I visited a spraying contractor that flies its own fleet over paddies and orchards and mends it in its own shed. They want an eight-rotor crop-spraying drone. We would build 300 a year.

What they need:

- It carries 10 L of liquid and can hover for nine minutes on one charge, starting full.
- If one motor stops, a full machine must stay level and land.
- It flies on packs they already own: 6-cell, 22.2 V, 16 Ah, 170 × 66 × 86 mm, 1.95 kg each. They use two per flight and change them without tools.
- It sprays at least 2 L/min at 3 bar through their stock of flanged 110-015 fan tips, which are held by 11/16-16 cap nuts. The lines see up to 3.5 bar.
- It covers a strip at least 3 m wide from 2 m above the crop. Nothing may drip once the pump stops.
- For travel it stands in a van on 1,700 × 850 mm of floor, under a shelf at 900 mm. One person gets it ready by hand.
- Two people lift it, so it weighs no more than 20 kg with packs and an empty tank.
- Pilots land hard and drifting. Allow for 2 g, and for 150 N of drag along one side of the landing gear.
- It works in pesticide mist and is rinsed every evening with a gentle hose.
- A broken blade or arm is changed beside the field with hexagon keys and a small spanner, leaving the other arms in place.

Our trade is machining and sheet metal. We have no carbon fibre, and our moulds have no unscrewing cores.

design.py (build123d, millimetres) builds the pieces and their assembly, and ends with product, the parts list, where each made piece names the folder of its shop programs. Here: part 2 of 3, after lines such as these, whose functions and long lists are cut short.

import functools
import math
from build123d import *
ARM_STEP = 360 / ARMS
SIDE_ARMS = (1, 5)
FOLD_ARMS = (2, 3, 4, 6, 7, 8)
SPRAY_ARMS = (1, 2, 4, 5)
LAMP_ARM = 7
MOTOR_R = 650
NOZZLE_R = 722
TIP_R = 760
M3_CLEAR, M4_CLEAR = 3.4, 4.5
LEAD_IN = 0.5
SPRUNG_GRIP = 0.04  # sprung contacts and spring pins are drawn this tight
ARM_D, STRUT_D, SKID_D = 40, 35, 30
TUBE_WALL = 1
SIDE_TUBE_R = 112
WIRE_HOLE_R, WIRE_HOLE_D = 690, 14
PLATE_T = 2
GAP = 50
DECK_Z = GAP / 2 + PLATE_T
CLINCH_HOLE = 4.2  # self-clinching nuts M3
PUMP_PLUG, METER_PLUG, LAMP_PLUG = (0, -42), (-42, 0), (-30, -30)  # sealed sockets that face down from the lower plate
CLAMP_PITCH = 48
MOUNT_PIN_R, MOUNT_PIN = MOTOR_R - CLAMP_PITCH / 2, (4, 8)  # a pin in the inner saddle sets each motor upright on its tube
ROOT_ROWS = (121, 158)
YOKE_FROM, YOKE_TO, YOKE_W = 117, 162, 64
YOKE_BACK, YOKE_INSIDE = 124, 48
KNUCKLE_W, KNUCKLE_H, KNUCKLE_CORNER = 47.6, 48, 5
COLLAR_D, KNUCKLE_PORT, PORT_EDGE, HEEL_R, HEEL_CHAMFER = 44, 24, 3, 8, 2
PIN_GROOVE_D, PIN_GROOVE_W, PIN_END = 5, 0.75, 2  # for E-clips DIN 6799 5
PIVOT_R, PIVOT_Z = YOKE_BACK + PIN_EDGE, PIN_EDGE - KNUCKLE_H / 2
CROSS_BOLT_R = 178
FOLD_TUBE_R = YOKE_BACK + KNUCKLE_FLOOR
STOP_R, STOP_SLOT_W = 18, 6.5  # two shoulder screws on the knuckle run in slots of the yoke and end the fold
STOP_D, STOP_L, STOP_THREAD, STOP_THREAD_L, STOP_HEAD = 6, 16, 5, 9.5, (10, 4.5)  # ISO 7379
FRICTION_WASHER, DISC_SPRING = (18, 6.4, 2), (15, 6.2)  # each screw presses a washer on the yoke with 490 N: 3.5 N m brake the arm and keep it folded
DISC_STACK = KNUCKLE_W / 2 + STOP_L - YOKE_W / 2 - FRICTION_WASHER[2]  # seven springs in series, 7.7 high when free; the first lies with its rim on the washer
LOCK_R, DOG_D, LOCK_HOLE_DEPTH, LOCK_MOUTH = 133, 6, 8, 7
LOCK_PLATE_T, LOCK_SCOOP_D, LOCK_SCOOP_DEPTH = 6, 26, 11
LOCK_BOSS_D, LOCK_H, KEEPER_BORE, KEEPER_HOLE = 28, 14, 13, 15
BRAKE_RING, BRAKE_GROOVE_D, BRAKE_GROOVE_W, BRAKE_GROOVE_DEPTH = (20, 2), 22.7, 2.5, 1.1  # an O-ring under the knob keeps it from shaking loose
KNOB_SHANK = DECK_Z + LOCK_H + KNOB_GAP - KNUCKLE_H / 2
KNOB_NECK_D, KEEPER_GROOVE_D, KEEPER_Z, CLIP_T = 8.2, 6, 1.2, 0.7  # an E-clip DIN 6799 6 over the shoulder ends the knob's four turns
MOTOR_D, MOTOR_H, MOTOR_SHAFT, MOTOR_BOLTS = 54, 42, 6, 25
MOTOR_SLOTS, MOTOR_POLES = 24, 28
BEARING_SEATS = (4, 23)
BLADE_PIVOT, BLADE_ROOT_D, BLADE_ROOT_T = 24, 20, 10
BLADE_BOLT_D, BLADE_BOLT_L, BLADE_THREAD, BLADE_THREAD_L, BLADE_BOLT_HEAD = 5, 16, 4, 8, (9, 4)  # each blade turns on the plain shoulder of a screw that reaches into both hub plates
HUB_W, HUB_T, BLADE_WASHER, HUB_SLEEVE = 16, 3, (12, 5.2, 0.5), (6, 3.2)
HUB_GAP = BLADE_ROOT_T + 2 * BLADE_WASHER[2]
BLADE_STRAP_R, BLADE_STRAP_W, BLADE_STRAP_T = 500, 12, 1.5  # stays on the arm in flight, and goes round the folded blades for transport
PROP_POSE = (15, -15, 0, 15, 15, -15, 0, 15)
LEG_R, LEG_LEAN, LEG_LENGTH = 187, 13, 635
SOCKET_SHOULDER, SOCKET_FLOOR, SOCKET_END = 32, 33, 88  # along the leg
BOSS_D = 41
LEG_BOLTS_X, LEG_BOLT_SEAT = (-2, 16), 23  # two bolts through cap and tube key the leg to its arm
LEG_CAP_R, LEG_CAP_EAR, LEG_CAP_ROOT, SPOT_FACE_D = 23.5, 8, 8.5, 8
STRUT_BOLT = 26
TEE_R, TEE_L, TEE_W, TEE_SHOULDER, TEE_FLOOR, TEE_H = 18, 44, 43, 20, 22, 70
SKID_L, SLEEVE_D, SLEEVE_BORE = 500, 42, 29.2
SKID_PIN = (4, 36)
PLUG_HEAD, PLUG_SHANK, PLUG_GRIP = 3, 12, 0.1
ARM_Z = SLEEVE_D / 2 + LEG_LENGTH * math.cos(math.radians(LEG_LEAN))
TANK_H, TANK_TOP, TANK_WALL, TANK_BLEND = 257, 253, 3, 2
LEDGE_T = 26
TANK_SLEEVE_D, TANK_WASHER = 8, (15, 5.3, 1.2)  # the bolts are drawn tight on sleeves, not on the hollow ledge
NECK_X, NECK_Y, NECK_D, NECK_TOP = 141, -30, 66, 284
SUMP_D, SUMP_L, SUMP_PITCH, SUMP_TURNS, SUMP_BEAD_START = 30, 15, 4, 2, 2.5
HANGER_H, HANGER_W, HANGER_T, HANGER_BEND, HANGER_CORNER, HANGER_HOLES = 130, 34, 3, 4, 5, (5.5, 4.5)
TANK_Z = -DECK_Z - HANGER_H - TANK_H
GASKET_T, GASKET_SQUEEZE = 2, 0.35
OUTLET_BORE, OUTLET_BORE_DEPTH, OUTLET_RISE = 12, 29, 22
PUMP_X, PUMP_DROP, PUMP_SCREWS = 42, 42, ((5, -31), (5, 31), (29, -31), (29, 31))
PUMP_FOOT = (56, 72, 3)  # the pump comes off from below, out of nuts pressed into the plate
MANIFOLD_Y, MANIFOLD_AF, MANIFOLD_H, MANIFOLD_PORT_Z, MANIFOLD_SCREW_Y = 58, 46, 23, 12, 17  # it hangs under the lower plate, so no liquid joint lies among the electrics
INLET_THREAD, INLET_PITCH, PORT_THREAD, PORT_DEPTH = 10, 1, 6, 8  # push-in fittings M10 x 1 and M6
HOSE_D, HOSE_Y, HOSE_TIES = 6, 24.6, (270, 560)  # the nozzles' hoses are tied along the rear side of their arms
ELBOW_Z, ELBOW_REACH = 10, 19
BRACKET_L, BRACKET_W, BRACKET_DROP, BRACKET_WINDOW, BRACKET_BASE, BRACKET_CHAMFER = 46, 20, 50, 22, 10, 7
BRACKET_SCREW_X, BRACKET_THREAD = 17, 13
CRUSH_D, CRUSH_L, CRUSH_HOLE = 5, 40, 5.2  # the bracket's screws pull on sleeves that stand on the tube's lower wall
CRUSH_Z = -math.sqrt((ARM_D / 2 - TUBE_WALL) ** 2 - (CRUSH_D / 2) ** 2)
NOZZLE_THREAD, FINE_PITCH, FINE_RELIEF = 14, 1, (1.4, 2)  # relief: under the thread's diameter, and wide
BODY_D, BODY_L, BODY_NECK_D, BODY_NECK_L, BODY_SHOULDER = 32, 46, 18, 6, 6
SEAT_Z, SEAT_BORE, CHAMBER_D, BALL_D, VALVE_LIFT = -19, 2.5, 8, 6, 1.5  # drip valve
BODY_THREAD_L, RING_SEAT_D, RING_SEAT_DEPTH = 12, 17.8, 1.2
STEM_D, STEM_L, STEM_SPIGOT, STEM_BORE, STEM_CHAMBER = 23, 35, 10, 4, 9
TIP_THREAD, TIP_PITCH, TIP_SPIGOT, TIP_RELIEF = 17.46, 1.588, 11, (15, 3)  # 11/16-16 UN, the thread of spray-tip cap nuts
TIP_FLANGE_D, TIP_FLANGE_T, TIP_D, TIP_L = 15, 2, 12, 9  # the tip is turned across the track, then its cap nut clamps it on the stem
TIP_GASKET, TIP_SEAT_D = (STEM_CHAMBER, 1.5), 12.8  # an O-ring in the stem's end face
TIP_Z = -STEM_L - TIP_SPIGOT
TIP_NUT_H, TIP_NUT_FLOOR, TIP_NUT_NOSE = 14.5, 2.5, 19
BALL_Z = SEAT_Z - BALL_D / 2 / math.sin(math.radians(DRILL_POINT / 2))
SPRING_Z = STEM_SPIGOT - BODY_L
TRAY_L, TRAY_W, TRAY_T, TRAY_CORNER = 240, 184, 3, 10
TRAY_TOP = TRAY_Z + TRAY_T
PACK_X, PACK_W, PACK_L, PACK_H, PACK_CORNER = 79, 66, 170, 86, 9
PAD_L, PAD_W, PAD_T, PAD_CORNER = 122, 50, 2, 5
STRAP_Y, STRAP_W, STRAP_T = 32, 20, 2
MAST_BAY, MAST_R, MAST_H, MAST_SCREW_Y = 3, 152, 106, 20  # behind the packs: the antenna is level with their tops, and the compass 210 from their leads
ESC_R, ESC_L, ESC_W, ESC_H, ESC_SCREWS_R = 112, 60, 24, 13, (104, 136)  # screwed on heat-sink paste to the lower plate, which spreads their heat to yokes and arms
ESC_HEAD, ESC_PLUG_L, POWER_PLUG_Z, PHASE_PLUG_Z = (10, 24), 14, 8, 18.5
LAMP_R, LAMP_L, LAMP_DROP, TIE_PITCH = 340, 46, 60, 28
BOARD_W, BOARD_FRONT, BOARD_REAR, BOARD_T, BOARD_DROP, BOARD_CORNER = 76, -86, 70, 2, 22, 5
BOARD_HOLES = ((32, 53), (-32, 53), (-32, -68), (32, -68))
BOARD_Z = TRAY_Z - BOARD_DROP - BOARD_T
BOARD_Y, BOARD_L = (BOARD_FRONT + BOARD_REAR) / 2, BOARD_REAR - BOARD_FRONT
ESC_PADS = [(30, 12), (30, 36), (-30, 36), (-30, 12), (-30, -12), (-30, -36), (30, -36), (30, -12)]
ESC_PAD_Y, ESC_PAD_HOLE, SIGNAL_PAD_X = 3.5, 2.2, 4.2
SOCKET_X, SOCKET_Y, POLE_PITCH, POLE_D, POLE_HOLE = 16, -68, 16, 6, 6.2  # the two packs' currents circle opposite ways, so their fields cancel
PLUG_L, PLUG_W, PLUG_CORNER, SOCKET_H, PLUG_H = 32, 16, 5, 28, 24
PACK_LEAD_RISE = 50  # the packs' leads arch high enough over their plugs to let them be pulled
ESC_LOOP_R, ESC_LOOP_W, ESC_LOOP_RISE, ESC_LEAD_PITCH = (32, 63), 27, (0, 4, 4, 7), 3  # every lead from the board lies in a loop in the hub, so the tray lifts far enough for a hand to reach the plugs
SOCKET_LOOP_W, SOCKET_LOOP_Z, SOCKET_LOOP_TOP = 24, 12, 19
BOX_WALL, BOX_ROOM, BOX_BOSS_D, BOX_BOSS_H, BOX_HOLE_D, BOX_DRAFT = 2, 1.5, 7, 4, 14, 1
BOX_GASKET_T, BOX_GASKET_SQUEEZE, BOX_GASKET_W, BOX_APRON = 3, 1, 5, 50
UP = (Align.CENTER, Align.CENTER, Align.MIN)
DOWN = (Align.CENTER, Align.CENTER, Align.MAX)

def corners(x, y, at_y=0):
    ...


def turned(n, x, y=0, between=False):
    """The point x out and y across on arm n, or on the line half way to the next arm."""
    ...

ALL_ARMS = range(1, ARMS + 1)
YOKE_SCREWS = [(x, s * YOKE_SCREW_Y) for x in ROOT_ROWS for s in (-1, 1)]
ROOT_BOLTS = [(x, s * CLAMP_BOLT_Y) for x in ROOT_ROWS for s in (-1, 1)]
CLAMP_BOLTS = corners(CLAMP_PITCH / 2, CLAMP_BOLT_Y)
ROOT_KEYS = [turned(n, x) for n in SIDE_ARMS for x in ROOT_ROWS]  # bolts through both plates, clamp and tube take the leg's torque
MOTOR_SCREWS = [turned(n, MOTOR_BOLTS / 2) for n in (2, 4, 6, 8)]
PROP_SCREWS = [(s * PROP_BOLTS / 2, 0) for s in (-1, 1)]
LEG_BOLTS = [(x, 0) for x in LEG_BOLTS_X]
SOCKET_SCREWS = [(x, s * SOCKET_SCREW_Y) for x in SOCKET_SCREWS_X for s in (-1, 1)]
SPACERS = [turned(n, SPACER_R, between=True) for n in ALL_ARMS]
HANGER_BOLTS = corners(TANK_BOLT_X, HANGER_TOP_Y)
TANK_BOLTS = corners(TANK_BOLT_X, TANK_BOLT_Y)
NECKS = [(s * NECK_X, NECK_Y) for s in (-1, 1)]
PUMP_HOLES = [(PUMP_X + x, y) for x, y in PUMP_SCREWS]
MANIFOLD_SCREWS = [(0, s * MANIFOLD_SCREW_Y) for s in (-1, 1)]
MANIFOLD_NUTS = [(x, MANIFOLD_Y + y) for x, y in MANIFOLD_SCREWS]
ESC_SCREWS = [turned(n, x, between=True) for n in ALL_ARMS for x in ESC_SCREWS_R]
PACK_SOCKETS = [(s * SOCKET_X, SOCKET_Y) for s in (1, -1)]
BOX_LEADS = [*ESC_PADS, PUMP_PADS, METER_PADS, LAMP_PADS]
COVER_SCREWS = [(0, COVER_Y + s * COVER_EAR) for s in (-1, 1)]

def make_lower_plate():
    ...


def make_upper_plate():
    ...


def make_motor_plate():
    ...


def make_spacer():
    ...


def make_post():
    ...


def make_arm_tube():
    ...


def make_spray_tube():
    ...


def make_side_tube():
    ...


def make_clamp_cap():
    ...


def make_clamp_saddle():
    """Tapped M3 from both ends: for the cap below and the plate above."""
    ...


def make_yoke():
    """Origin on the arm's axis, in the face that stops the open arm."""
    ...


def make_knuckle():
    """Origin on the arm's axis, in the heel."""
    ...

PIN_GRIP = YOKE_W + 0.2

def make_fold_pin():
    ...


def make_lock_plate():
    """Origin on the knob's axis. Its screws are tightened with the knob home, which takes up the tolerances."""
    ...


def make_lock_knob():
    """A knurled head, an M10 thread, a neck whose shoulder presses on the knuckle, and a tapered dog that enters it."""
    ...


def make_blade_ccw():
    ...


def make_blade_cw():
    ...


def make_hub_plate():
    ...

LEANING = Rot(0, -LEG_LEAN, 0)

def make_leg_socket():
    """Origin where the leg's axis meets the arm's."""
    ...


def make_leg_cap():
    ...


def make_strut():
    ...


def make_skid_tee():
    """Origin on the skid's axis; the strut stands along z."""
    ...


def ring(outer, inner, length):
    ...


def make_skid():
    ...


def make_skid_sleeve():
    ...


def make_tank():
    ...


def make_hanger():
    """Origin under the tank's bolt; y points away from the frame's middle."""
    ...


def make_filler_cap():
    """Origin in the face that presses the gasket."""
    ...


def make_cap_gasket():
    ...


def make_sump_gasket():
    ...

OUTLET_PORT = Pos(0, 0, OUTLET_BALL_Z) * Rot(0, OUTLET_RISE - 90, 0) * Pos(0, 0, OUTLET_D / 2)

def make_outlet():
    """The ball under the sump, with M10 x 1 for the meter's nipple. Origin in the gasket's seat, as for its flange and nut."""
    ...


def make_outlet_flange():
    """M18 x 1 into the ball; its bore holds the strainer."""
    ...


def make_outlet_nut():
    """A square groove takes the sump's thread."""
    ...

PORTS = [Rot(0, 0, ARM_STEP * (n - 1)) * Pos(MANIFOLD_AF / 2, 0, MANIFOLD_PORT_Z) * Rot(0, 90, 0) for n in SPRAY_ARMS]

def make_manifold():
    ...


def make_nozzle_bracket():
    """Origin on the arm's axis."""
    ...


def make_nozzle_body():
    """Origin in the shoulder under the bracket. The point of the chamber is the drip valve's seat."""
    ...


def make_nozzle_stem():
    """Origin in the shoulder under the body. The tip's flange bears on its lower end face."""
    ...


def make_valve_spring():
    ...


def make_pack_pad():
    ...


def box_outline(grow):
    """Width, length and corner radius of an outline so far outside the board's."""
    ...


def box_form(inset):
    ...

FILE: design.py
def make_board_box():
    """The tray is its lid. All leads leave through grommets in the floor."""
    with BuildPart() as part:
        add(box_form(0))
        add(box_form(BOX_WALL), mode=Mode.SUBTRACT)
        with Locations(*[(x, y, BOX_WALL) for x, y in BOARD_HOLES]):
            Cone(BOX_BOSS_D / 2 + 0.1, BOX_BOSS_D / 2, BOX_BOSS_H, align=UP)
        for holes, d in ((BOARD_HOLES, M3_CLEAR), (BOX_LEADS, BOX_HOLE_D)):
            with Locations(*holes):
                Hole(d / 2)
    return part.part


GASKET_OUTLINE = box_outline(BOX_ROOM + BOX_WALL + 1.5)
GASKET_WINDOW = (GASKET_OUTLINE[0] - 2 * BOX_GASKET_W, GASKET_OUTLINE[1] - BOX_APRON - BOX_GASKET_W, BOARD_CORNER)
GASKET_WINDOW_Y = BOARD_Y + (BOX_APRON - BOX_GASKET_W) / 2
GASKET_GRIP = (PLUG_W - 0.6, PLUG_L - 0.6, PLUG_CORNER)
GASKET_HOLES = [*BOARD_HOLES[2:], COVER_SCREWS[0]]


def make_box_gasket():
    """It seals the box's rim to the tray, and its apron grips the pack sockets."""
    with BuildPart() as part:
        with BuildSketch():
            with Locations((0, BOARD_Y)):
                RectangleRounded(*GASKET_OUTLINE)
            with Locations((0, GASKET_WINDOW_Y)):
                RectangleRounded(*GASKET_WINDOW, mode=Mode.SUBTRACT)
            with Locations(*PACK_SOCKETS):
                RectangleRounded(*GASKET_GRIP, mode=Mode.SUBTRACT)
            with Locations(*GASKET_HOLES):
                Circle(BOX_BOSS_D / 2, mode=Mode.SUBTRACT)
        extrude(amount=BOX_GASKET_T)
    return part.part


POLES = [(x, y + s * p * POLE_PITCH / 2) for (x, y), s in zip(PACK_SOCKETS, (1, -1)) for p in (1, -1)]  # plus and minus of the right pack, then of the left


def make_power_board():
    with BuildPart() as part:
        with BuildSketch():
            with Locations((0, BOARD_Y)):
                RectangleRounded(*box_outline(0))
        extrude(amount=BOARD_T)
        with Locations(*BOARD_HOLES):
            Hole(3.2 / 2)
        with Locations(*POLES):
            Hole(POLE_HOLE / 2)
        with Locations(*[(x, y + s * ESC_PAD_Y) for x, y in ESC_PADS for s in (-1, 1)]):
            Hole(ESC_PAD_HOLE / 2)
    return part.part


# ---------------------------------------------------------------- bought: fasteners

def turned_part(*profile):
    with BuildPart() as part:
        with BuildSketch(Plane.XZ):
            Polygon(*profile, align=None)
        revolve(axis=Axis.Z)
    return part.part


def screw(d, length, head, key, top, depth):
    """head: its outline from the shank to the top; key: the hexagon socket across flats."""
    with BuildPart() as part:
        add(turned_part((0, -length), (0.38 * d, -length), (d / 2, 0.12 * d - length), *head, (0, top)))
        with BuildSketch(Plane.XY.offset(top)):
            RegularPolygon(key / 2, 6, major_radius=False)
        extrude(amount=-depth, mode=Mode.SUBTRACT)
    return part.part


@functools.cache
def cap_screw(d, length):
    r, key = {3: (2.75, 2.5), 4: (3.5, 3), 5: (4.25, 4)}[d]
    return screw(d, length, [(d / 2, 0), (r, 0), (r, 0.9 * d), (0.9 * r, d)], key, d, 0.55 * d)


@functools.cache
def button_screw(d, length):
    r, h, key = {3: (2.85, 1.65, 2), 4: (3.8, 2.2, 2.5)}[d]
    return screw(d, length, [(d / 2, 0), (r, 0), (r, 0.15 * h), (0.8 * r, 0.6 * h), (0.45 * r, h)], key, h, 0.6 * h)


@functools.cache
def sunk_screw(length):
    return screw(3, length, [(1.5, -1.86), (3.36, 0)], 2, 0, 1.1)


@functools.cache
def lock_nut(d):
    flats, h, total = {4: (7, 3.2, 5), 5: (8, 4.7, 6.2)}[d]
    with BuildPart() as part:
        with BuildSketch():
            RegularPolygon(flats / 2, 6, major_radius=False)
        extrude(amount=h)
        with Locations((0, 0, h)):
            Cone(0.47 * flats, 0.4 * flats, total - h, align=UP)
        Hole(d / 2)
    return part.part


def make_press_nut():
    """A broaching nut M3; its knurled shank points to -z."""
    return turned_part((1.5, -1.5), ((CLINCH_HOLE + 0.1) / 2, -1.5), ((CLINCH_HOLE + 0.1) / 2, 0), (2.8, 0), (2.8, 1.5), (1.5, 1.5))


def make_clinch_nut():
    return turned_part((1.5, -0.9), (CLINCH_HOLE / 2, -0.9), (CLINCH_HOLE / 2, 0), (3.15, 0), (3.15, 1.5), (1.5, 1.5))


def make_standoff():
    with BuildPart() as part:
        with BuildSketch():
            RegularPolygon(5.5 / 2, 6, major_radius=False)
        extrude(amount=BOARD_DROP)
        Hole(3 / 2)
    return part.part


def shoulder_screw(d, length, thread, thread_length, head):
    """Origin in the end of its shoulder."""
    r, top = head[0] / 2, length + head[1]
    return screw(thread, thread_length, [(thread / 2, 0), (d / 2, 0), (d / 2, length), (r, length), (r, top - 0.5), (r - 0.5, top)], d / 2, top, 2.5)


def make_stop_screw():
    return shoulder_screw(STOP_D, STOP_L, STOP_THREAD, STOP_THREAD_L, STOP_HEAD)


def make_blade_bolt():
    return shoulder_screw(BLADE_BOLT_D, BLADE_BOLT_L, BLADE_THREAD, BLADE_THREAD_L, BLADE_BOLT_HEAD)


def pin(d, length):
    return turned_part((0, 0), (0.4 * d, 0), (d / 2, 0.1 * d), (d / 2, length - 0.1 * d), (0.4 * d, length), (0, length))


def make_spring_pin():
    with BuildPart() as part:
        add(pin(SKID_PIN[0] + SPRUNG_GRIP, SKID_PIN[1]))
        Hole(1.2)
    return part.part


def e_clip(groove, outside):
    with BuildPart() as part:
        with BuildSketch():
            Circle(outside / 2)
            Circle(groove / 2, mode=Mode.SUBTRACT)
            Rectangle(outside, 0.85 * groove, align=(Align.MIN, Align.CENTER), mode=Mode.SUBTRACT)
        extrude(amount=CLIP_T)
    return part.part


def tube_plug(d):
    r = (d + PLUG_GRIP) / 2 - TUBE_WALL
    return turned_part((0, PLUG_HEAD), (0, 1), (r - 2, 1), (r - 2, -PLUG_SHANK), (r - 1, -PLUG_SHANK), (r, 1 - PLUG_SHANK), (r, 0), (d / 2, 0), (d / 2, PLUG_HEAD - 1), (d / 2 - 1, PLUG_HEAD))


def make_arm_grommet():
    """It follows the tube's curve; origin on the arm's axis."""
    with BuildPart() as part:
        for d, inner, outer in ((WIRE_HOLE_D + 4, ARM_D / 2, ARM_D / 2 + 1.5), (WIRE_HOLE_D + 3, ARM_D / 2 - TUBE_WALL - 1.2, ARM_D / 2 - TUBE_WALL), (WIRE_HOLE_D, ARM_D / 2 - TUBE_WALL - 0.5, ARM_D / 2 + 0.5)):
            with BuildPart():
                with BuildSketch(Plane.YZ):
                    Circle(outer)
                    Circle(inner, mode=Mode.SUBTRACT)
                extrude(amount=d, both=True)
                Cylinder(d / 2, ARM_D, align=UP, mode=Mode.INTERSECT)
        Hole(WIRE_HOLE_D / 2 - 1.5)
    return part.part


def grommet(hole, wall):
    r = hole / 2
    return turned_part((r - 1.5, -1.5), (r + 1.5, -1.5), (r + 1.5, 0), (r, 0), (r, wall), (r + 1.5, wall), (r + 1.5, wall + 1.5), (r - 1.5, wall + 1.5))


def make_elbow():
    """A push-in elbow that swivels on its stud; its thread points to -z, its mouth to +x."""
    with BuildPart() as part:
        Cylinder(PORT_THREAD / 2, 6, align=DOWN)
        with BuildSketch():
            RegularPolygon(5, 6, major_radius=False)
        extrude(amount=4)
        Cylinder(4.5, ELBOW_Z + 6, align=UP)
        with BuildSketch(Plane.YZ * Pos(0, ELBOW_Z)):
            Circle(HOSE_D / 2 + 2)
        extrude(amount=ELBOW_REACH)
        with Locations((0, 0, ELBOW_Z + 2)):
            Cylinder(1.8, ELBOW_Z + 8, align=DOWN, mode=Mode.SUBTRACT)
        with Locations(Plane.YZ * Pos(0, ELBOW_Z, ELBOW_REACH)):
            CounterBoreHole(1.7, HOSE_D / 2 + 0.05, 12, ELBOW_REACH)
    return part.part


def fitting(thread, hose, length):
    """A straight push-in fitting; its thread points to -z."""
    with BuildPart() as part:
        Cylinder(thread / 2, 6, align=DOWN)
        with BuildSketch():
            RegularPolygon(hose / 2 + 2, 6, major_radius=False)
        extrude(amount=length - 4)
        Cylinder(hose / 2 + 1.7, length, align=UP)
        with Locations((0, 0, length)):
            CounterBoreHole(hose / 2 - 1.2, hose / 2 + 0.05, length - 3)
    return part.part


# ---------------------------------------------------------------- bought: motor, origin under its base

def make_motor_base():
    r = MOTOR_D / 2
    with BuildPart() as part:
        add(turned_part((6.5, 0), (r - 3, 0), (r, 3), (r, 10), (r - 1.5, 10), (r - 1.5, 4), (r - 4, 2), (16, 2), (16, 8), (9, 8), (9, 28), (6.5, 28), (6.5, 23), (5.5, 23), (5.5, 9), (6.5, 9)))
        with Locations(*MOTOR_SCREWS):
            Cylinder(3 / 2, 7, align=UP, mode=Mode.SUBTRACT)
        with Locations((r, 0, 3.5)):  # the phase wires leave here
            Box(10, 11, 4.5, align=UP, mode=Mode.SUBTRACT)
    return part.part


def make_motor_stator():
    with BuildPart() as part:
        with BuildSketch(Plane.XY.offset(14)):
            Circle(13.5)
            Circle(9, mode=Mode.SUBTRACT)
        extrude(amount=14)
        with BuildSketch(Plane.XY.offset(11)):
            with PolarLocations(0, MOTOR_SLOTS):
                Polygon((13, -1.3), (22.4, -2.4), (22.4, 2.4), (13, 1.3), align=None)
        extrude(amount=20)
    return part.part


def make_motor_bell():
    with BuildPart() as part:
        with BuildSketch(Plane.XY.offset(11)):
            Circle(MOTOR_D / 2)
            Circle(MOTOR_D / 2 - 1.5, mode=Mode.SUBTRACT)
        extrude(amount=23)
        with BuildSketch(Plane.XY.offset(14)):
            with PolarLocations(24.5, MOTOR_POLES):
                Rectangle(2.8, 4.2)
        extrude(amount=14)
    return part.part


def make_motor_cap():
    """The spoked cap with the shaft and its retainer."""
    r, s = MOTOR_D / 2, MOTOR_SHAFT / 2
    with BuildPart() as part:
        add(turned_part((0, 1), (4.1, 1), (4.1, 3.95), (s, 3.95), (s, 28.05), (4.1, 28.05), (4.1, 32), (12, 32), (14, 38), (r - 3, 34), (r, 34), (r, 36), (15, MOTOR_H - 1), (15, MOTOR_H),
                        (s, MOTOR_H), (s, MOTOR_H + 8), (s - LEAD_IN, MOTOR_H + 8.5), (0, MOTOR_H + 8.5)))
        with BuildSketch(Plane.XY.offset(32)):
            with PolarLocations(0, 6):
                Polygon((16, -5.5), (22, -9), (23.5, 0), (22, 9), (16, 5.5), align=None)
        extrude(amount=10, mode=Mode.SUBTRACT)
        with Locations(*PROP_SCREWS):
            Hole(3 / 2)
    return part.part


def make_motor_bearing():
    """686-2RS, 6 x 13 x 5, with rubber seals."""
    return turned_part((3.02, 0), (4.1, 0), (4.1, 0.4), (5.5, 0.4), (5.5, 0), (6.5, 0), (6.5, 5), (5.5, 5), (5.5, 4.6), (4.1, 4.6), (4.1, 5), (3.02, 5))


# ---------------------------------------------------------------- bought: pump, origin on its axis at the motor's end

PUMP_OUT, PUMP_IN = (98, -52, 18), (186, 50, 18)
PUMP_SEAMS, PUMP_RIBS, PUMP_HEAD_SCREWS = (86, 92), (-12, 0, 12), corners(19, 17)


def make_pump_motor():
    with BuildPart() as part:
        with BuildSketch(Plane.YZ):
            Circle(23)
        extrude(amount=68)
        chamfer(part.edges().sort_by(Axis.X)[0], 3)
        with Locations((PUMP_FOOT[0] / 2, 0, PUMP_DROP)):
            Box(36, 16, 22, align=DOWN)
            Box(*PUMP_FOOT, align=DOWN)
        with BuildSketch(Plane.YZ.offset(8)):
            Circle(12.5)
        extrude(amount=60, mode=Mode.SUBTRACT)
        with Locations(*[(x, y, PUMP_DROP) for x, y in PUMP_SCREWS]):
            Hole(M3_CLEAR / 2, PUMP_FOOT[2])
    return part.part


def make_pump_head():
    with BuildPart() as part:
        with BuildSketch(Plane.YZ.offset(68)):
            RectangleRounded(56, 52, 10)
        extrude(amount=52)
        fillet(part.edges().group_by(Axis.X)[-1], 4)
        with BuildSketch(*[Plane.YZ.offset(x) for x in PUMP_SEAMS]):  # between drive housing, valve plate and cover
            Rectangle(60, 60)
            RectangleRounded(54.4, 50.4, 9.2, mode=Mode.SUBTRACT)
        extrude(amount=0.8, mode=Mode.SUBTRACT)
        with Locations(*[(77, 0, z) for z in PUMP_RIBS]):
            Box(16, 60, 2)
        with Locations(*[Plane.YZ * Pos(y, z, 120) for y, z in PUMP_HEAD_SCREWS]):
            Cylinder(3.5, 2.5, align=UP)
        with Locations((110, 0, PUMP_OUT[2])):
            Cylinder(7, 2 * 58, rotation=(90, 0, 0))
        with Locations(Plane.YZ * Pos(PUMP_OUT[1], PUMP_OUT[2], PUMP_OUT[0])):
            Cylinder(5.5, 14, align=UP)
        with Locations(Plane.YZ * Pos(PUMP_IN[1], PUMP_IN[2], PUMP_IN[0])):
            Cylinder(6.5, 78, align=DOWN)
        with BuildSketch(Plane.YZ.offset(68)):  # the eccentric's chamber
            Circle(12.5)
        extrude(amount=22, mode=Mode.SUBTRACT)
    return part.part


def make_pump_rotor():
    with BuildPart() as part:
        with BuildSketch(Plane.YZ.offset(8.05)):
            Circle(12.45)
        extrude(amount=56)
        with BuildSketch(Plane.YZ.offset(64)):
            Circle(4)
        extrude(amount=25.95)
        with BuildSketch(Plane.YZ.offset(74)):
            with Locations((0, 2)):
                Circle(9)
        extrude(amount=10)
    return part.part


def make_pump_switch():
    with BuildPart() as part:
        with Locations(Plane.XZ * Pos(106, -11, 28)):
            Cylinder(12, 14, align=UP)
        fillet(part.edges().sort_by(Axis.Y)[0], 3)
    return part.part


# ---------------------------------------------------------------- bought: spray fittings

METER_AT, METER_L = 29, 42
BARB_TURN = 42


def make_nipple():
    with BuildPart() as part:
        with Locations((0, 0, -PORT_DEPTH)):
            Cylinder(INLET_THREAD / 2, METER_AT + 2 * PORT_DEPTH, align=UP)
        with BuildSketch():
            RegularPolygon(6, 6, major_radius=False)
        extrude(amount=METER_AT)
        Hole(3.5)
    return part.part


def make_flow_meter():
    with BuildPart() as part:
        Cylinder(9, METER_L, align=UP)
        with Locations((0, 0, METER_L / 2)):
            Cylinder(19, 28, rotation=(90, 0, 0))
        fillet(part.edges().filter_by(GeomType.CIRCLE).filter_by(lambda e: e.radius > 18 and abs(e.center().Y) > 13), 4)
        with Locations(Pos(0, 0, METER_L - 8) * Rot(0, BARB_TURN, 0)):
            Cylinder(8, 22, align=UP)
            with Locations((0, 0, 22)):
                Hole(INLET_THREAD / 2, PORT_DEPTH + 1)
        Cylinder(INLET_THREAD / 2, PORT_DEPTH + 1, align=UP, mode=Mode.SUBTRACT)
        Cylinder(3.5, METER_L - 6, align=UP, mode=Mode.SUBTRACT)
        with Locations(Pos(0, 0, METER_L - 8) * Rot(0, BARB_TURN, 0)):
            Cylinder(3.5, 22, align=UP, mode=Mode.SUBTRACT)
    return part.part


def make_strainer():
    with BuildPart() as part:
        add(turned_part((5, -8), ((OUTLET_BORE + PLUG_GRIP) / 2, -8), ((OUTLET_BORE + PLUG_GRIP) / 2, 0), (7.5, 0), (7.5, 40), (0, 40), (0, 39), (6.5, 39), (6.5, 1), (5, 1)))
        with Locations((0, 0, 20)):
            with PolarLocations(7, 8):
                Box(4, 1, 32, mode=Mode.SUBTRACT)
    return part.part


def make_fan_tip():
    """Origin in the face of its flange. A spanner on the two flats turns the slot."""
    with BuildPart() as part:
        Cylinder(TIP_FLANGE_D / 2, TIP_FLANGE_T, align=DOWN)
        Cylinder(TIP_D / 2, TIP_L, align=DOWN)
        Hole(2.5, TIP_L - 2.5)
        Hole(0.4)
        with Locations((0, 0, -TIP_L)):
            Box(TIP_D + 2, 1.4, 3, mode=Mode.SUBTRACT)
            with Locations((0, TIP_D / 2), (0, -TIP_D / 2)):
                Box(TIP_D, 4, 8, mode=Mode.SUBTRACT)
    return part.part


def make_tip_nut():
    """Origin in the face that bears on the tip's flange."""
    top = TIP_NUT_H - TIP_NUT_FLOOR
    with BuildPart() as part:
        add(turned_part((0, -TIP_NUT_FLOOR), (TIP_NUT_NOSE / 2, -TIP_NUT_FLOOR), (STEM_D / 2, 2), (STEM_D / 2, top), (0, top)))
        with Locations((0, 0, top)):
            CounterBoreHole(TIP_D / 2 + 0.15, TIP_THREAD / 2, top - TIP_FLANGE_T / 2)
            Hole(TIP_FLANGE_D / 2 + 0.15, top)
        with PolarLocations(STEM_D / 2 + 1.2, 8):
            Cylinder(2, 2 * TIP_NUT_H, mode=Mode.SUBTRACT)
    return part.part


def o_ring(bore, cord):
    with BuildPart() as part:
        Torus((bore + cord) / 2, cord / 2)
    return part.part


def make_ball():
    with BuildPart() as part:
        Sphere(BALL_D / 2)
    return part.part


# ---------------------------------------------------------------- bought: electrics

POWER_PLUG_W, PHASE_PLUG_W, ROUND_PLUG_L = 16, 19, 22


def case(length, width, height, radius=2):
    with BuildPart() as part:
        with BuildSketch():
            RectangleRounded(length, width, radius)
        extrude(amount=height)
    return part.part


def make_esc():
    """An aluminium case, with the sockets for its supply and for the motor at the inner end."""
    with BuildPart() as part:
        add(case(ESC_L, ESC_W, ESC_H))
        with Locations(((ESC_HEAD[0] - ESC_L) / 2, 0)):
            add(case(ESC_HEAD[0], ESC_W, ESC_HEAD[1]))
        with Locations((4, 0, ESC_H)):
            with GridLocations(0, 4, 1, 5):
                Box(ESC_L - 20, 2, 3, align=DOWN, mode=Mode.SUBTRACT)
        with Locations(*[(x - ESC_R, 0) for x in ESC_SCREWS_R]):
            Cylinder(3 / 2, 8, align=UP, mode=Mode.SUBTRACT)
        for z, width in ((POWER_PLUG_Z, POWER_PLUG_W), (PHASE_PLUG_Z, PHASE_PLUG_W)):
            with Locations(Plane.YZ * Pos(0, z, 7 - ESC_L / 2)):
                add(keyed_nose(width, 7), mode=Mode.SUBTRACT)
    return part.part


def keyed_nose(width, length):
    """The part of a plug that enters its socket, along -z; two bevelled corners let it in one way only."""
    with BuildPart() as part:
        with BuildSketch() as outline:
            Rectangle(width - 2, 6)
            chamfer(outline.vertices().group_by(Axis.X)[0], 2)
        extrude(amount=-length)
    return part.part


def esc_plug(width):
    with BuildPart() as part:
        add(keyed_nose(width + SPRUNG_GRIP, 7))
        with Locations((0, 0, -7)):
            Box(width, 8, ESC_PLUG_L, align=DOWN)
    return part.part


def round_socket(d):
    """A sealed panel socket; its flange stands on z = 0, and its threaded barrel points down."""
    with BuildPart() as part:
        with BuildSketch():
            RegularPolygon(d / 2 + 1.5, 6, major_radius=False)
        extrude(amount=4)
        Cylinder(d / 2, 14, align=DOWN)
    return part.part


def socket_nut(d):
    with BuildPart() as part:
        with BuildSketch():
            RegularPolygon(d / 2 + 1.5, 6, major_radius=False)
        extrude(amount=-3)
        Hole(d / 2)
    return part.part


def round_plug(d):
    """Origin in the socket's end face; its coupling nut screws onto the barrel."""
    r = d / 2
    return turned_part((0, 0), (r, 0), (r, 7), (r + 1.5, 7), (r + 1.5, -4), (r + 0.5, -5), (r + 0.5, -14), (3, -ROUND_PLUG_L), (0, -ROUND_PLUG_L))


def make_mast():
    with BuildPart() as part:
        with BuildSketch():
            SlotCenterToCenter(2 * MAST_SCREW_Y, 8, rotation=90)
            Circle(7)
        extrude(amount=3)
        add(turned_part((0, 0), (5, 0), (5, 16), (2.5, 16), (2.5, MAST_H - 12), (4.5, MAST_H - 12), (4.5, MAST_H - 2), (15, MAST_H - 2), (15, MAST_H), (0, MAST_H)))
        with Locations((0, MAST_SCREW_Y), (0, -MAST_SCREW_Y)):
            Hole(M3_CLEAR / 2)
    return part.part


def make_pack():
    with BuildPart() as part:
        with BuildSketch(Plane.XZ):
            RectangleRounded(PACK_W, PACK_H, PACK_CORNER, align=(Align.CENTER, Align.MIN))
        extrude(amount=PACK_L / 2, both=True)
        fillet(part.edges().group_by(Axis.Y)[0] + part.edges().group_by(Axis.Y)[-1], 4)
        with BuildSketch(*[Plane.XZ.offset(s * PACK_L / 2) for s in (-1, 1)]):  # the shrink sleeve is open at both ends
            with Locations((0, PACK_H / 2)):
                RectangleRounded(PACK_W - 16, PACK_H - 16, 22)
        extrude(amount=1.5, both=True, mode=Mode.SUBTRACT)
    return part.part


def make_strap():
    """Round the pack, its pad and the tray; origin under the tray."""
    high = TRAY_T + PAD_T + PACK_H
    with BuildPart() as part:
        with BuildSketch(Plane.XZ):
            for grow, mode in ((STRAP_T, Mode.ADD), (0, Mode.SUBTRACT)):
                with BuildSketch(mode=mode) as loop:
                    with Locations((0, high / 2)):
                        Rectangle(PACK_W + 2 * grow, high + 2 * grow)
                    fillet(loop.vertices().group_by(Axis.Y)[-1], PACK_CORNER + grow)
                    fillet(loop.vertices().group_by(Axis.Y)[0], 1 + grow)
        extrude(amount=STRAP_W / 2, both=True)
        with Locations((0, 0, high + STRAP_T)):  # the overlap and its buckle
            Box(PACK_W - 2 * PACK_CORNER, STRAP_W, STRAP_T, align=UP)
    return part.part


def make_pack_socket():
    with BuildPart() as part:
        add(case(PLUG_L, PLUG_W, SOCKET_H, PLUG_CORNER))
        with Locations((-POLE_PITCH / 2, 0), (POLE_PITCH / 2, 0)):
            Cylinder(POLE_D / 2, BOARD_T + 1.5, align=DOWN)
            with Locations((0, 0, SOCKET_H)):
                Hole(4, 15)
    return part.part


def make_pack_plug():
    with BuildPart() as part:
        add(case(PLUG_L, PLUG_W, PLUG_H, PLUG_CORNER))
        with Locations((-POLE_PITCH / 2, 0), (POLE_PITCH / 2, 0)):
            Cylinder(4 + SPRUNG_GRIP / 2, 14, align=DOWN)
    return part.part


def make_gnss():
    return turned_part((0, 0), (24, 0), (24, 9), (19, 14), (0, 14))


def make_lamp():
    """Origin on the arm's axis."""
    with BuildPart() as part:
        with BuildSketch(Plane.YZ) as outline:
            with Locations((0, -LAMP_DROP)):
                Rectangle(ARM_D, LAMP_DROP - 15, align=(Align.CENTER, Align.MIN))
            fillet(outline.vertices().group_by(Axis.Y)[0], 6)
            Circle(ARM_D / 2, mode=Mode.SUBTRACT)
        extrude(amount=LAMP_L / 2, both=True)
        with Locations(Plane.YZ * Pos(0, -40, LAMP_L / 2)):
            Cone(13, 10, 3, align=UP)
    return part.part


def make_tie():
    with BuildPart() as part:
        with BuildSketch(Plane.YZ):
            for grow, mode in ((1.2, Mode.ADD), (0, Mode.SUBTRACT)):
                with BuildSketch(mode=mode) as loop:
                    Rectangle(ARM_D + 2 * grow, LAMP_DROP + grow, align=(Align.CENTER, Align.MAX))
                    fillet(loop.vertices().group_by(Axis.Y)[0], 6 + grow)
                    Circle(ARM_D / 2 + grow)
        extrude(amount=2.4, both=True)
        with Locations((0, 0, ARM_D / 2 + 0.6)):
            Box(7, 7, 5, align=UP)
    return part.part


def make_hose_tie():
    """Round the arm and the hose, which lies on its +y side."""
    with BuildPart() as part:
        with BuildSketch(Plane.YZ):
            for grow, mode in ((1, Mode.ADD), (0, Mode.SUBTRACT)):
                big, small = ARM_D / 2 + grow, HOSE_D / 2 + grow
                slope = math.degrees(math.acos((big - small) / HOSE_Y))
                with BuildSketch(mode=mode):
                    with BuildLine():
                        tube, hose = CenterArc((0, 0), big, slope, 360 - 2 * slope), CenterArc((HOSE_Y, 0), small, -slope, 2 * slope)
                        Line(tube @ 1, hose @ 0)
                        Line(hose @ 1, tube @ 0)
                    make_face()
        extrude(amount=1.8, both=True)
        with Locations((0, 0, -ARM_D / 2 - 0.5)):
            Box(5, 5, 4, align=DOWN)
    return part.part


# ---------------------------------------------------------------- places

FRAME = Pos(0, 0, ARM_Z)
FLIP = Rot(180, 0, 0)
ACROSS = Rot(90, 0, 0)  # z along -y
ALONG = Rot(0, 90, 0)  # z along x
TANK = FRAME * Pos(0, 0, TANK_Z)
OUTLET = TANK * Pos(0, 0, -SUMP_L - GASKET_T + GASKET_SQUEEZE)
METER = OUTLET * OUTLET_PORT * Pos(0, 0, METER_AT)
METER_MOUTH = METER * Pos(0, 0, METER_L - 8) * Rot(0, BARB_TURN, 0) * Pos(0, 0, 22)
PUMP = FRAME * Pos(PUMP_X, 0, -DECK_Z - PUMP_DROP)
MANIFOLD = FRAME * Pos(0, MANIFOLD_Y, -DECK_Z - MANIFOLD_H)
CAPS = [TANK * Pos(x, y, NECK_TOP + GASKET_T - GASKET_SQUEEZE) for x, y in NECKS]
PACK_Z = TRAY_TOP + PAD_T
CONTROLLER_Z = TRAY_TOP + 3
ROUND_PLUG_Z = -GAP / 2 - 14


def arm(n):
    return FRAME * Rot(0, 0, ARM_STEP * (n - 1))


def bay(n):
    """Half way between arm n and the next."""
    return arm(n) * Rot(0, 0, ARM_STEP / 2)


def motor(n):
    return arm(n) * Pos(MOTOR_R, 0, DECK_Z)


def rotor(n):
    return motor(n) * Rot(0, 0, PROP_POSE[n - 1] - ARM_STEP * (n - 1))


def blade_seats(n):
    return [rotor(n) * Rot(0, 0, turn) * Pos(BLADE_PIVOT, 0, MOTOR_H + HUB_T) for turn in (0, 180)]


def rear(n):
    """1 or -1: the side of arm n that its hose lies on."""
    return 1 if turned(n, 1)[0] > 0 else -1


def nozzle(n):
    return arm(n) * Pos(NOZZLE_R, 0, -BRACKET_DROP)


def tip(n):
    """Turned so that the fan lies across the track."""
    return nozzle(n) * Pos(0, 0, TIP_Z - BODY_L) * Rot(0, 0, ARM_STEP * (1 - n))


def hip(n):
    return arm(n) * Pos(LEG_R, 0, 0)


def foot(n):
    return hip(n) * LEANING * Pos(0, 0, -LEG_LENGTH)


def leg_bolts(n):
    return [foot(n) * Pos(0, 0, z) * ACROSS for z in (LEG_LENGTH - SOCKET_FLOOR - STRUT_BOLT, TEE_FLOOR + STRUT_BOLT)]


def at(place, x=0, y=0, z=0):
    return [round(v, 3) for v in (place * Pos(x, y, z)).position]


def way(place, x=0, y=0, z=0):
    return [round(v, 6) for v in (place * Pos(x, y, z)).position - place.position]


def carrier(n):
    return f"arm {n}" if n in FOLD_ARMS else "frame"


# ---------------------------------------------------------------- cables and hoses

def lead(d, finish, bend, *path):
    """A cable along straight runs between corners (body, point), rounded to the bend radius."""
    points = [Vector(p) for _, p in path]
    runs = [(b - a).normalized() for a, b in zip(points, points[1:])]
    through = [(path[0][0], points[0], runs[0])]
    for (body, _), corner, before, after in zip(path[1:], points[1:], runs, runs[1:]):
        back = bend * math.tan(math.radians(before.get_angle(after)) / 2)
        through += [(body, corner - before * back, before), (body, corner + after * back, after)] if back > 0.5 else [(body, corner, after)]
    through.append((path[-1][0], points[-1], runs[-1]))
    return {"d": d, "finish": finish, "through": [[body, [round(v, 2) for v in p], [round(v, 4) for v in w]] for body, p, w in through]}


def on_frame(*points, place=FRAME):
    return [("frame", at(place, *p)) for p in points]


def phase_wire(n, y, finish):
    """A loop in the hub gives 50 of slack, and the fold takes 15. In a side arm the wires pass beside the key bolts."""
    plug, low, high, out = ESC_R - ESC_L / 2 - ESC_PLUG_L, -7, 14, DECK_Z + 5.7
    lane = y + (9 if n in SIDE_ARMS else 0)
    return lead(2.8, finish, 9, *on_frame((plug, -y, PHASE_PLUG_Z - GAP / 2), (50 + y, -y, PHASE_PLUG_Z - GAP / 2), place=bay(n)),
                *on_frame((50, y, high), (78, y, high), (100, lane, low), (YOKE_FROM - 5, lane, low), place=arm(n)),
                *[(carrier(n), at(arm(n), *p)) for p in ((FOLD_TUBE_R, lane, low), (300, lane, low), (500, y, low), (WIRE_HOLE_R, y, low), (WIRE_HOLE_R, y, out), (MOTOR_R + MOTOR_D / 2 - 2, y, out))])

def esc_lead(n, d, finish, side):
    """side: 1 for plus, -1 for minus, 0 for the signal. Minus lies on the plug's bevelled side; the leads to the left-hand pads take a half twist in their loop."""
    (x, y), plug, low = ESC_PADS[n - 1], ESC_R - ESC_L / 2 - ESC_PLUG_L, POWER_PLUG_Z - GAP / 2
    pad = (x, y + side * ESC_PAD_Y) if side else (x - math.copysign(SIGNAL_PAD_X, x), y)
    loop = []
    for k, (u, v) in enumerate(((-1, -1), (-1, 1), (1, 1), (1, -1))):
        twist = math.pi * k / 3 if x < 0 else 0
        inward, up = side * ESC_LEAD_PITCH * math.cos(twist), side * ESC_LEAD_PITCH * math.sin(twist)
        loop.append((ESC_LOOP_R[u > 0] - u * inward, ESC_LOOP_W * (v > 0) - v * inward, low + ESC_LOOP_RISE[k] + up))
    return lead(d, finish, 10.5, *on_frame((plug, side * ESC_PAD_Y, low), *loop, (26, *loop[-1][1:]), place=bay(n)), *on_frame((*pad, 14), (*pad, BOARD_Z)))


def socket_lead(pads, socket, loop):
    """Its loop stands upright in the middle of the hub."""
    x, y, step = loop
    return lead(3.5, "black rubber", 11, *on_frame((*pads, BOARD_Z), (*pads, SOCKET_LOOP_TOP), (x, y - SOCKET_LOOP_W, SOCKET_LOOP_TOP), (x + step / 2, y - SOCKET_LOOP_W, -SOCKET_LOOP_Z),
                                                   (x + step, y, -SOCKET_LOOP_Z), (x + step, y, SOCKET_LOOP_Z), (*socket, SOCKET_LOOP_Z), (*socket, 4 - GAP / 2)))


def nozzle_hose(n):
    """It hangs in a loop under the arm's root; a fold shortens its way."""
    port, side, elbow = MANIFOLD * PORTS[SPRAY_ARMS.index(n)], rear(n), BRACKET_BASE + ELBOW_Z - BRACKET_DROP
    sag, rise = ((160, side * 70, -36), (215, 56, -20)) if n in SIDE_ARMS else ((108, side * 45, -78), (200, 42, -48))
    return lead(HOSE_D, "black plastic", 20, ("frame", at(port, z=8)), ("frame", at(port, z=50 if n in SIDE_ARMS else 30)), *on_frame(sag, place=arm(n)),
                *[(carrier(n), at(arm(n), x, side * y, z)) for x, y, z in (rise, (HOSE_TIES[0] - 20, HOSE_Y, 0), (HOSE_TIES[1] + 15, HOSE_Y, 0), (615, 42, elbow), (NOZZLE_R, 42, elbow), (NOZZLE_R, ELBOW_REACH - 8, elbow))])


def pack_lead(pole, finish):
    (x, y), top = pole, BOARD_Z + BOARD_T + SOCKET_H + PLUG_H
    return lead(6, finish, 19.5, *on_frame((math.copysign(PACK_X - PACK_W / 2, x), y, top + PACK_LEAD_RISE), (x, y, top + PACK_LEAD_RISE), (x, y, top)))


def lamp_lead(y, finish):
    """It leaves sideways, to clear the tank when the arm is folded, and hangs in a loop."""
    x, place, body = LAMP_PLUG[0] + y, arm(LAMP_ARM), carrier(LAMP_ARM)
    cable = lead(2.4, finish, 14, *on_frame((30 + y, -240, -146), (30 + y, -210, -146), (28 + y, -165, -125), (x, -90, -95), (x, LAMP_PLUG[1], -95), (x, LAMP_PLUG[1], ROUND_PLUG_Z - ROUND_PLUG_L)))
    cable["through"][:0] = [[body, at(place, LAMP_R + y, 0, -LAMP_DROP), way(place, z=-1)], *[[body, at(place, LAMP_R + y, side, -LAMP_DROP - 9), way(place, y=1)] for side in (9, 16)]]
    return cable


if __name__ == "__main__":
    clamp_saddle, clamp_cap, yoke, knuckle, fold_pin, pin_clip = make_clamp_saddle(), make_clamp_cap(), make_yoke(), make_knuckle(), make_fold_pin(), e_clip(PIN_GROOVE_D, 11)
    lock_plate, lock_knob, spacer, post, motor_plate = make_lock_plate(), make_lock_knob(), make_spacer(), make_post(), make_motor_plate()
    plain_tube, spray_tube, side_tube, arm_grommet = make_arm_tube(), make_spray_tube(), make_side_tube(), make_arm_grommet()
    motor_base, motor_stator, motor_bell, motor_cap, motor_bearing = make_motor_base(), make_motor_stator(), make_motor_bell(), make_motor_cap(), make_motor_bearing()
    blade_ccw, blade_cw, hub_plate, hub_sleeve, blade_washer = make_blade_ccw(), make_blade_cw(), make_hub_plate(), ring(*HUB_SLEEVE, HUB_GAP), ring(*BLADE_WASHER)
    stop_screw, friction_washer, disc_springs, knob_clip = make_stop_screw(), ring(*FRICTION_WASHER), ring(*DISC_SPRING, DISC_STACK), e_clip(KEEPER_GROOVE_D, 12)
    esc, power_plug, phase_plug, clinch_nut = make_esc(), esc_plug(POWER_PLUG_W), esc_plug(PHASE_PLUG_W), make_clinch_nut()
    mount_pin, skid_pin, blade_bolt, blade_strap = pin(*MOUNT_PIN), make_spring_pin(), make_blade_bolt(), ring(ARM_D + 2 * BLADE_STRAP_T, ARM_D, BLADE_STRAP_W)
    elbow, tip_gasket, tip_nut, hose_tie = make_elbow(), o_ring(*TIP_GASKET), make_tip_nut(), make_hose_tie()
    leg_socket, leg_cap, strut, skid_tee, skid, skid_sleeve = make_leg_socket(), make_leg_cap(), make_strut(), make_skid_tee(), make_skid(), make_skid_sleeve()
    arm_plug, skid_plug, box_grommet = tube_plug(ARM_D), tube_plug(SKID_D), grommet(BOX_HOLE_D, BOX_WALL)
    hanger, filler_cap, cap_gasket, washer, tank_sleeve = make_hanger(), make_filler_cap(), make_cap_gasket(), ring(*TANK_WASHER), ring(TANK_SLEEVE_D, 5.3, LEDGE_T)
    standoff, press_nut, brake_ring, crush_sleeve = make_standoff(), make_press_nut(), o_ring(*BRAKE_RING), ring(CRUSH_D, 3.2, CRUSH_L)
    bracket, nozzle_body, nozzle_stem, valve_spring = make_nozzle_bracket(), make_nozzle_body(), make_nozzle_stem(), make_valve_spring()
    ball, stem_ring, fan_tip, hose_fitting = make_ball(), o_ring(NOZZLE_THREAD, 1.5), make_fan_tip(), fitting(PORT_THREAD, HOSE_D, 15)
    pack, pack_pad, strap, pack_socket, pack_plug, tie = make_pack(), make_pack_pad(), make_strap(), make_pack_socket(), make_pack_plug(), make_tie()
    PLAIN_ARMS = [n for n in FOLD_ARMS if n not in SPRAY_ARMS]
    FOLD_SPRAY_ARMS = [n for n in FOLD_ARMS if n in SPRAY_ARMS]
    HALVES = (Location(), FLIP)
    STOPS = [arm(n) * Pos(PIVOT_R, 0, PIVOT_Z + STOP_R) * ACROSS * side for n in FOLD_ARMS for side in HALVES]
    SEATS = [seat for n in ALL_ARMS for seat in blade_seats(n)]
    ESC_FACES = [bay(n) * Pos(ESC_R - ESC_L / 2 + 7, 0, -GAP / 2) * Location(Plane.YZ) for n in ALL_ARMS]
    MAST = bay(MAST_BAY) * Pos(MAST_R, 0, DECK_Z)

    assembly = Compound(children=[
        FRAME * Pos(0, 0, -DECK_Z) * make_lower_plate(),  # Lower plate-1
        FRAME * Pos(0, 0, GAP / 2) * make_upper_plate(),  # Upper plate-1
        *[FRAME * Pos(x, y, -GAP / 2) * spacer for x, y in SPACERS],  # Spacer
        *[FRAME * side * Pos(0, 0, DECK_Z) * Pos(x, y) * button_screw(3, 8) for side in HALVES for x, y in SPACERS],  # Spacer screw
        *[arm(n) * Pos(MOTOR_R + s * CLAMP_PITCH / 2, 0, 0) * clamp_saddle for n in ALL_ARMS for s in (-1, 1)],  # Clamp saddle
        *[arm(n) * Pos(x, 0, 0) * clamp_saddle for n in SIDE_ARMS for x in ROOT_ROWS],  # Clamp saddle
        *[arm(n) * Pos(MOTOR_R + s * CLAMP_PITCH / 2, 0, 0) * FLIP * clamp_cap for n in ALL_ARMS for s in (-1, 1)],  # Clamp cap
        *[arm(n) * Pos(x, 0, 0) * FLIP * clamp_cap for n in SIDE_ARMS for x in ROOT_ROWS],  # Clamp cap
        *[arm(n) * Pos(MOTOR_R + x, y, -GAP / 2) * FLIP * cap_screw(3, 35) for n in ALL_ARMS for x, y in CLAMP_BOLTS],  # Clamp screw
        *[arm(n) * Pos(x, y, -DECK_Z) * FLIP * cap_screw(3, 35) for n in SIDE_ARMS for x, y in ROOT_BOLTS],  # Clamp screw
        *[motor(n) * Pos(x, y) * button_screw(3, 10) for n in ALL_ARMS for x, y in CLAMP_BOLTS],  # Saddle screw
        *[arm(n) * Pos(x, y, DECK_Z) * button_screw(3, 10) for n in SIDE_ARMS for x, y in ROOT_BOLTS],  # Saddle screw
        *[motor(n) * Pos(MOUNT_PIN_R - MOTOR_R, 0, -PLATE_T - MOUNT_PIN[1]) * mount_pin for n in ALL_ARMS],  # Mount pin
        *[FRAME * Pos(x, y, DECK_Z) * cap_screw(4, 65) for x, y in ROOT_KEYS],  # Root bolt
        *[FRAME * Pos(x, y, -DECK_Z) * FLIP * lock_nut(4) for x, y in ROOT_KEYS],  # Root nut
        *[arm(n) * Pos(SIDE_TUBE_R, 0, 0) * side_tube for n in SIDE_ARMS],  # Side tube
        *[arm(n) * Pos(FOLD_TUBE_R, 0, 0) * spray_tube for n in FOLD_SPRAY_ARMS],  # Spray tube
        *[arm(n) * Pos(FOLD_TUBE_R, 0, 0) * plain_tube for n in PLAIN_ARMS],  # Arm tube
        *[arm(n) * Pos(TIP_R, 0, 0) * ALONG * arm_plug for n in ALL_ARMS],  # Arm plug
        *[arm(n) * Pos(WIRE_HOLE_R, 0, 0) * arm_grommet for n in ALL_ARMS],  # Arm grommet
        *[arm(n) * Pos(YOKE_BACK, 0, 0) * yoke for n in FOLD_ARMS],  # Yoke
        *[arm(n) * Pos(YOKE_BACK, 0, 0) * knuckle for n in FOLD_ARMS],  # Knuckle
        *[arm(n) * Pos(PIVOT_R, 0, PIVOT_Z) * ACROSS * fold_pin for n in FOLD_ARMS],  # Fold pin
        *[arm(n) * Pos(PIVOT_R, 0, PIVOT_Z) * ACROSS * side * Pos(0, 0, PIN_GRIP / 2 + 0.02) * pin_clip for n in FOLD_ARMS for side in HALVES],  # E-clip
        *[place * Pos(0, 0, KNUCKLE_W / 2) * stop_screw for place in STOPS],  # Stop screw
        *[place * Pos(0, 0, YOKE_W / 2) * friction_washer for place in STOPS],  # Friction washer
        *[place * Pos(0, 0, YOKE_W / 2 + FRICTION_WASHER[2]) * disc_springs for place in STOPS],  # Disc springs
        *[arm(n) * Pos(CROSS_BOLT_R, -COLLAR_D / 2, 0) * ACROSS * cap_screw(4, 50) for n in FOLD_ARMS],  # Cross bolt
        *[arm(n) * Pos(CROSS_BOLT_R, COLLAR_D / 2, 0) * ACROSS * FLIP * lock_nut(4) for n in FOLD_ARMS],  # Cross nut
        *[arm(n) * Pos(x, y, -DECK_Z) * FLIP * button_screw(3, 10) for n in FOLD_ARMS for x, y in YOKE_SCREWS],  # Yoke screw
        *[arm(n) * Pos(LOCK_R, 0, DECK_Z) * lock_plate for n in FOLD_ARMS],  # Lock plate
        *[arm(n) * Pos(x, y, DECK_Z + LOCK_PLATE_T) * button_screw(3, 16) for n in FOLD_ARMS for x, y in YOKE_SCREWS],  # Lock plate screw
        *[arm(n) * Pos(LOCK_R, 0, KNUCKLE_H / 2 + KNOB_SHANK) * lock_knob for n in FOLD_ARMS],  # Lock knob
        *[arm(n) * Pos(LOCK_R, 0, KNUCKLE_H / 2 + KEEPER_Z) * knob_clip for n in FOLD_ARMS],  # Knob clip
        *[arm(n) * Pos(LOCK_R, 0, DECK_Z + LOCK_H - BRAKE_GROOVE_DEPTH + 0.4 * BRAKE_RING[1]) * brake_ring for n in FOLD_ARMS],  # Knob ring
        *[motor(n) * Pos(0, 0, -PLATE_T) * motor_plate for n in ALL_ARMS],  # Motor plate
        *[motor(n) * Pos(x, y, -PLATE_T) * FLIP * button_screw(3, 8) for n in ALL_ARMS for x, y in MOTOR_SCREWS],  # Motor screw
        *[motor(n) * motor_base for n in ALL_ARMS],  # Motor base
        *[motor(n) * motor_stator for n in ALL_ARMS],  # Motor stator
        *[motor(n) * Pos(0, 0, z) * motor_bearing for n in ALL_ARMS for z in BEARING_SEATS],  # Motor bearing
        *[rotor(n) * motor_bell for n in ALL_ARMS],  # Motor bell
        *[rotor(n) * motor_cap for n in ALL_ARMS],  # Motor cap
        *[seat * Pos(0, 0, BLADE_WASHER[2]) * blade_ccw for n in ALL_ARMS[::2] for seat in blade_seats(n)],  # Blade CCW
        *[seat * Pos(0, 0, BLADE_WASHER[2]) * blade_cw for n in ALL_ARMS[1::2] for seat in blade_seats(n)],  # Blade CW
        *[rotor(n) * Pos(0, 0, MOTOR_H + z) * hub_plate for n in ALL_ARMS for z in (0, HUB_T + HUB_GAP)],  # Hub plate
        *[rotor(n) * Pos(x, y, MOTOR_H + HUB_T) * hub_sleeve for n in ALL_ARMS for x, y in PROP_SCREWS],  # Hub sleeve
        *[seat * Pos(0, 0, z) * blade_washer for seat in SEATS for z in (0, HUB_GAP - BLADE_WASHER[2])],  # Blade washer
        *[seat * Pos(0, 0, BLADE_BOLT_L - HUB_T) * FLIP * blade_bolt for seat in SEATS],  # Blade bolt
        *[seat * Pos(0, 0, HUB_GAP + HUB_T) * lock_nut(4) for seat in SEATS],  # Blade nut
        *[arm(n) * Pos(BLADE_STRAP_R, 0, 0) * ALONG * blade_strap for n in FOLD_ARMS],  # Blade strap
        *[rotor(n) * Pos(x, y, MOTOR_H + 2 * HUB_T + HUB_GAP) * button_screw(3, 25) for n in ALL_ARMS for x, y in PROP_SCREWS],  # Prop screw
        *[bay(n) * Pos(ESC_R, 0, -GAP / 2) * esc for n in ALL_ARMS],  # Speed controller
        *[FRAME * Pos(x, y, -DECK_Z) * FLIP * button_screw(3, 8) for x, y in ESC_SCREWS],  # Controller screw
        *[face * Pos(0, POWER_PLUG_Z) * power_plug for face in ESC_FACES],  # Power plug
        *[face * Pos(0, PHASE_PLUG_Z) * phase_plug for face in ESC_FACES],  # Phase plug
        *[hip(n) * leg_socket for n in SIDE_ARMS],  # Leg socket
        *[hip(n) * Pos(x, y, LEG_BOLT_SEAT) * cap_screw(4, 55) for n in SIDE_ARMS for x, y in LEG_BOLTS],  # Leg bolt
        *[foot(n) * ALONG * Pos(0, 0, -SKID_PIN[1] / 2) * skid_pin for n in SIDE_ARMS],  # Skid pin
        *[hip(n) * leg_cap for n in SIDE_ARMS],  # Leg cap
        *[hip(n) * Pos(x, y, LEG_CAP_EAR) * cap_screw(4, 16) for n in SIDE_ARMS for x, y in SOCKET_SCREWS],  # Leg cap screw
        *[foot(n) * Pos(0, 0, TEE_FLOOR) * strut for n in SIDE_ARMS],  # Strut
        *[foot(n) * skid_tee for n in SIDE_ARMS],  # Skid tee
        *[place * Pos(0, 0, BOSS_D / 2) * cap_screw(4, 50) for n in SIDE_ARMS for place in leg_bolts(n)],  # Strut bolt
        *[place * FLIP * Pos(0, 0, BOSS_D / 2) * lock_nut(4) for n in SIDE_ARMS for place in leg_bolts(n)],  # Strut nut
        *[foot(n) * ACROSS * Pos(0, 0, -SKID_L / 2) * skid for n in SIDE_ARMS],  # Skid
        *[foot(n) * ACROSS * side * Pos(0, 0, TEE_L / 2) * skid_sleeve for n in SIDE_ARMS for side in HALVES],  # Skid sleeve
        *[foot(n) * ACROSS * side * Pos(0, 0, SKID_L / 2) * skid_plug for n in SIDE_ARMS for side in HALVES],  # Skid plug
        TANK * make_tank(),  # Tank-1
        *[TANK * Pos(x, y, TANK_H) * Rot(0, 0, 180 * (y < 0)) * hanger for x, y in TANK_BOLTS],  # Hanger
        *[FRAME * Pos(x, y, -GAP / 2) * button_screw(4, 12) for x, y in HANGER_BOLTS],  # Hanger bolt
        *[FRAME * Pos(x, y, -DECK_Z - HANGER_T) * FLIP * lock_nut(4) for x, y in HANGER_BOLTS],  # Hanger nut
        *[TANK * Pos(x, y, TANK_H - LEDGE_T - TANK_WASHER[2]) * washer for x, y in TANK_BOLTS],  # Tank washer
        *[TANK * Pos(x, y, TANK_H - LEDGE_T) * tank_sleeve for x, y in TANK_BOLTS],  # Tank sleeve
        *[TANK * Pos(x, y, TANK_H - LEDGE_T - TANK_WASHER[2]) * FLIP * cap_screw(5, 40) for x, y in TANK_BOLTS],  # Tank bolt
        *[TANK * Pos(x, y, TANK_H + HANGER_T) * lock_nut(5) for x, y in TANK_BOLTS],  # Tank nut
        *[place * filler_cap for place in CAPS],  # Filler cap
        *[place * Pos(0, 0, -GASKET_T) * cap_gasket for place in CAPS],  # Cap gasket
        OUTLET * make_outlet(),  # Outlet-1
        OUTLET * make_outlet_flange(),  # Outlet flange-1
        OUTLET * make_outlet_nut(),  # Outlet nut-1
        OUTLET * make_sump_gasket(),  # Sump gasket-1
        OUTLET * make_strainer(),  # Strainer-1
        OUTLET * OUTLET_PORT * make_nipple(),  # Nipple-1
        METER * make_flow_meter(),  # Flow meter-1
        METER_MOUTH * fitting(INLET_THREAD, 10, 18),  # Suction fitting-1
        PUMP * make_pump_motor(),  # Pump motor-1
        PUMP * make_pump_head(),  # Pump head-1
        PUMP * make_pump_rotor(),  # Pump rotor-1
        PUMP * make_pump_switch(),  # Pump switch-1
        *[FRAME * Pos(x, y, -GAP / 2) * clinch_nut for x, y in PUMP_HOLES],  # Pump nut
        *[FRAME * Pos(x, y, -DECK_Z - PUMP_FOOT[2]) * FLIP * button_screw(3, 8) for x, y in PUMP_HOLES],  # Pump screw
        MANIFOLD * make_manifold(),  # Manifold-1
        *[FRAME * Pos(x, y, -GAP / 2) * clinch_nut for x, y in MANIFOLD_NUTS],  # Manifold nut
        *[MANIFOLD * Pos(x, y) * FLIP * cap_screw(3, 30) for x, y in MANIFOLD_SCREWS],  # Manifold screw
        MANIFOLD * FLIP * fitting(INLET_THREAD, 8, 18),  # Inlet fitting-1
        *[MANIFOLD * port * hose_fitting for port in PORTS],  # Hose fitting
        *[nozzle(n) * Pos(0, 0, BRACKET_BASE) * Rot(0, 0, 90 * rear(n)) * elbow for n in SPRAY_ARMS],  # Hose elbow
        *[arm(n) * Pos(x, 0, 0) * Rot(0, 0, 90 - 90 * rear(n)) * hose_tie for n in SPRAY_ARMS for x in HOSE_TIES],  # Hose tie
        *[arm(n) * Pos(NOZZLE_R, 0, 0) * bracket for n in SPRAY_ARMS],  # Nozzle bracket
        *[arm(n) * Pos(NOZZLE_R + s * BRACKET_SCREW_X, 0, CRUSH_Z) * crush_sleeve for n in SPRAY_ARMS for s in (-1, 1)],  # Bracket sleeve
        *[arm(n) * Pos(NOZZLE_R + s * BRACKET_SCREW_X, 0, CRUSH_Z + CRUSH_L) * cap_screw(3, 50) for n in SPRAY_ARMS for s in (-1, 1)],  # Bracket screw
        *[nozzle(n) * nozzle_body for n in SPRAY_ARMS],  # Nozzle body
        *[nozzle(n) * Pos(0, 0, BALL_Z) * ball for n in SPRAY_ARMS],  # Valve ball
        *[nozzle(n) * Pos(0, 0, SPRING_Z) * valve_spring for n in SPRAY_ARMS],  # Valve spring
        *[nozzle(n) * Pos(0, 0, RING_SEAT_DEPTH / 2 - BODY_L) * stem_ring for n in SPRAY_ARMS],  # O-ring
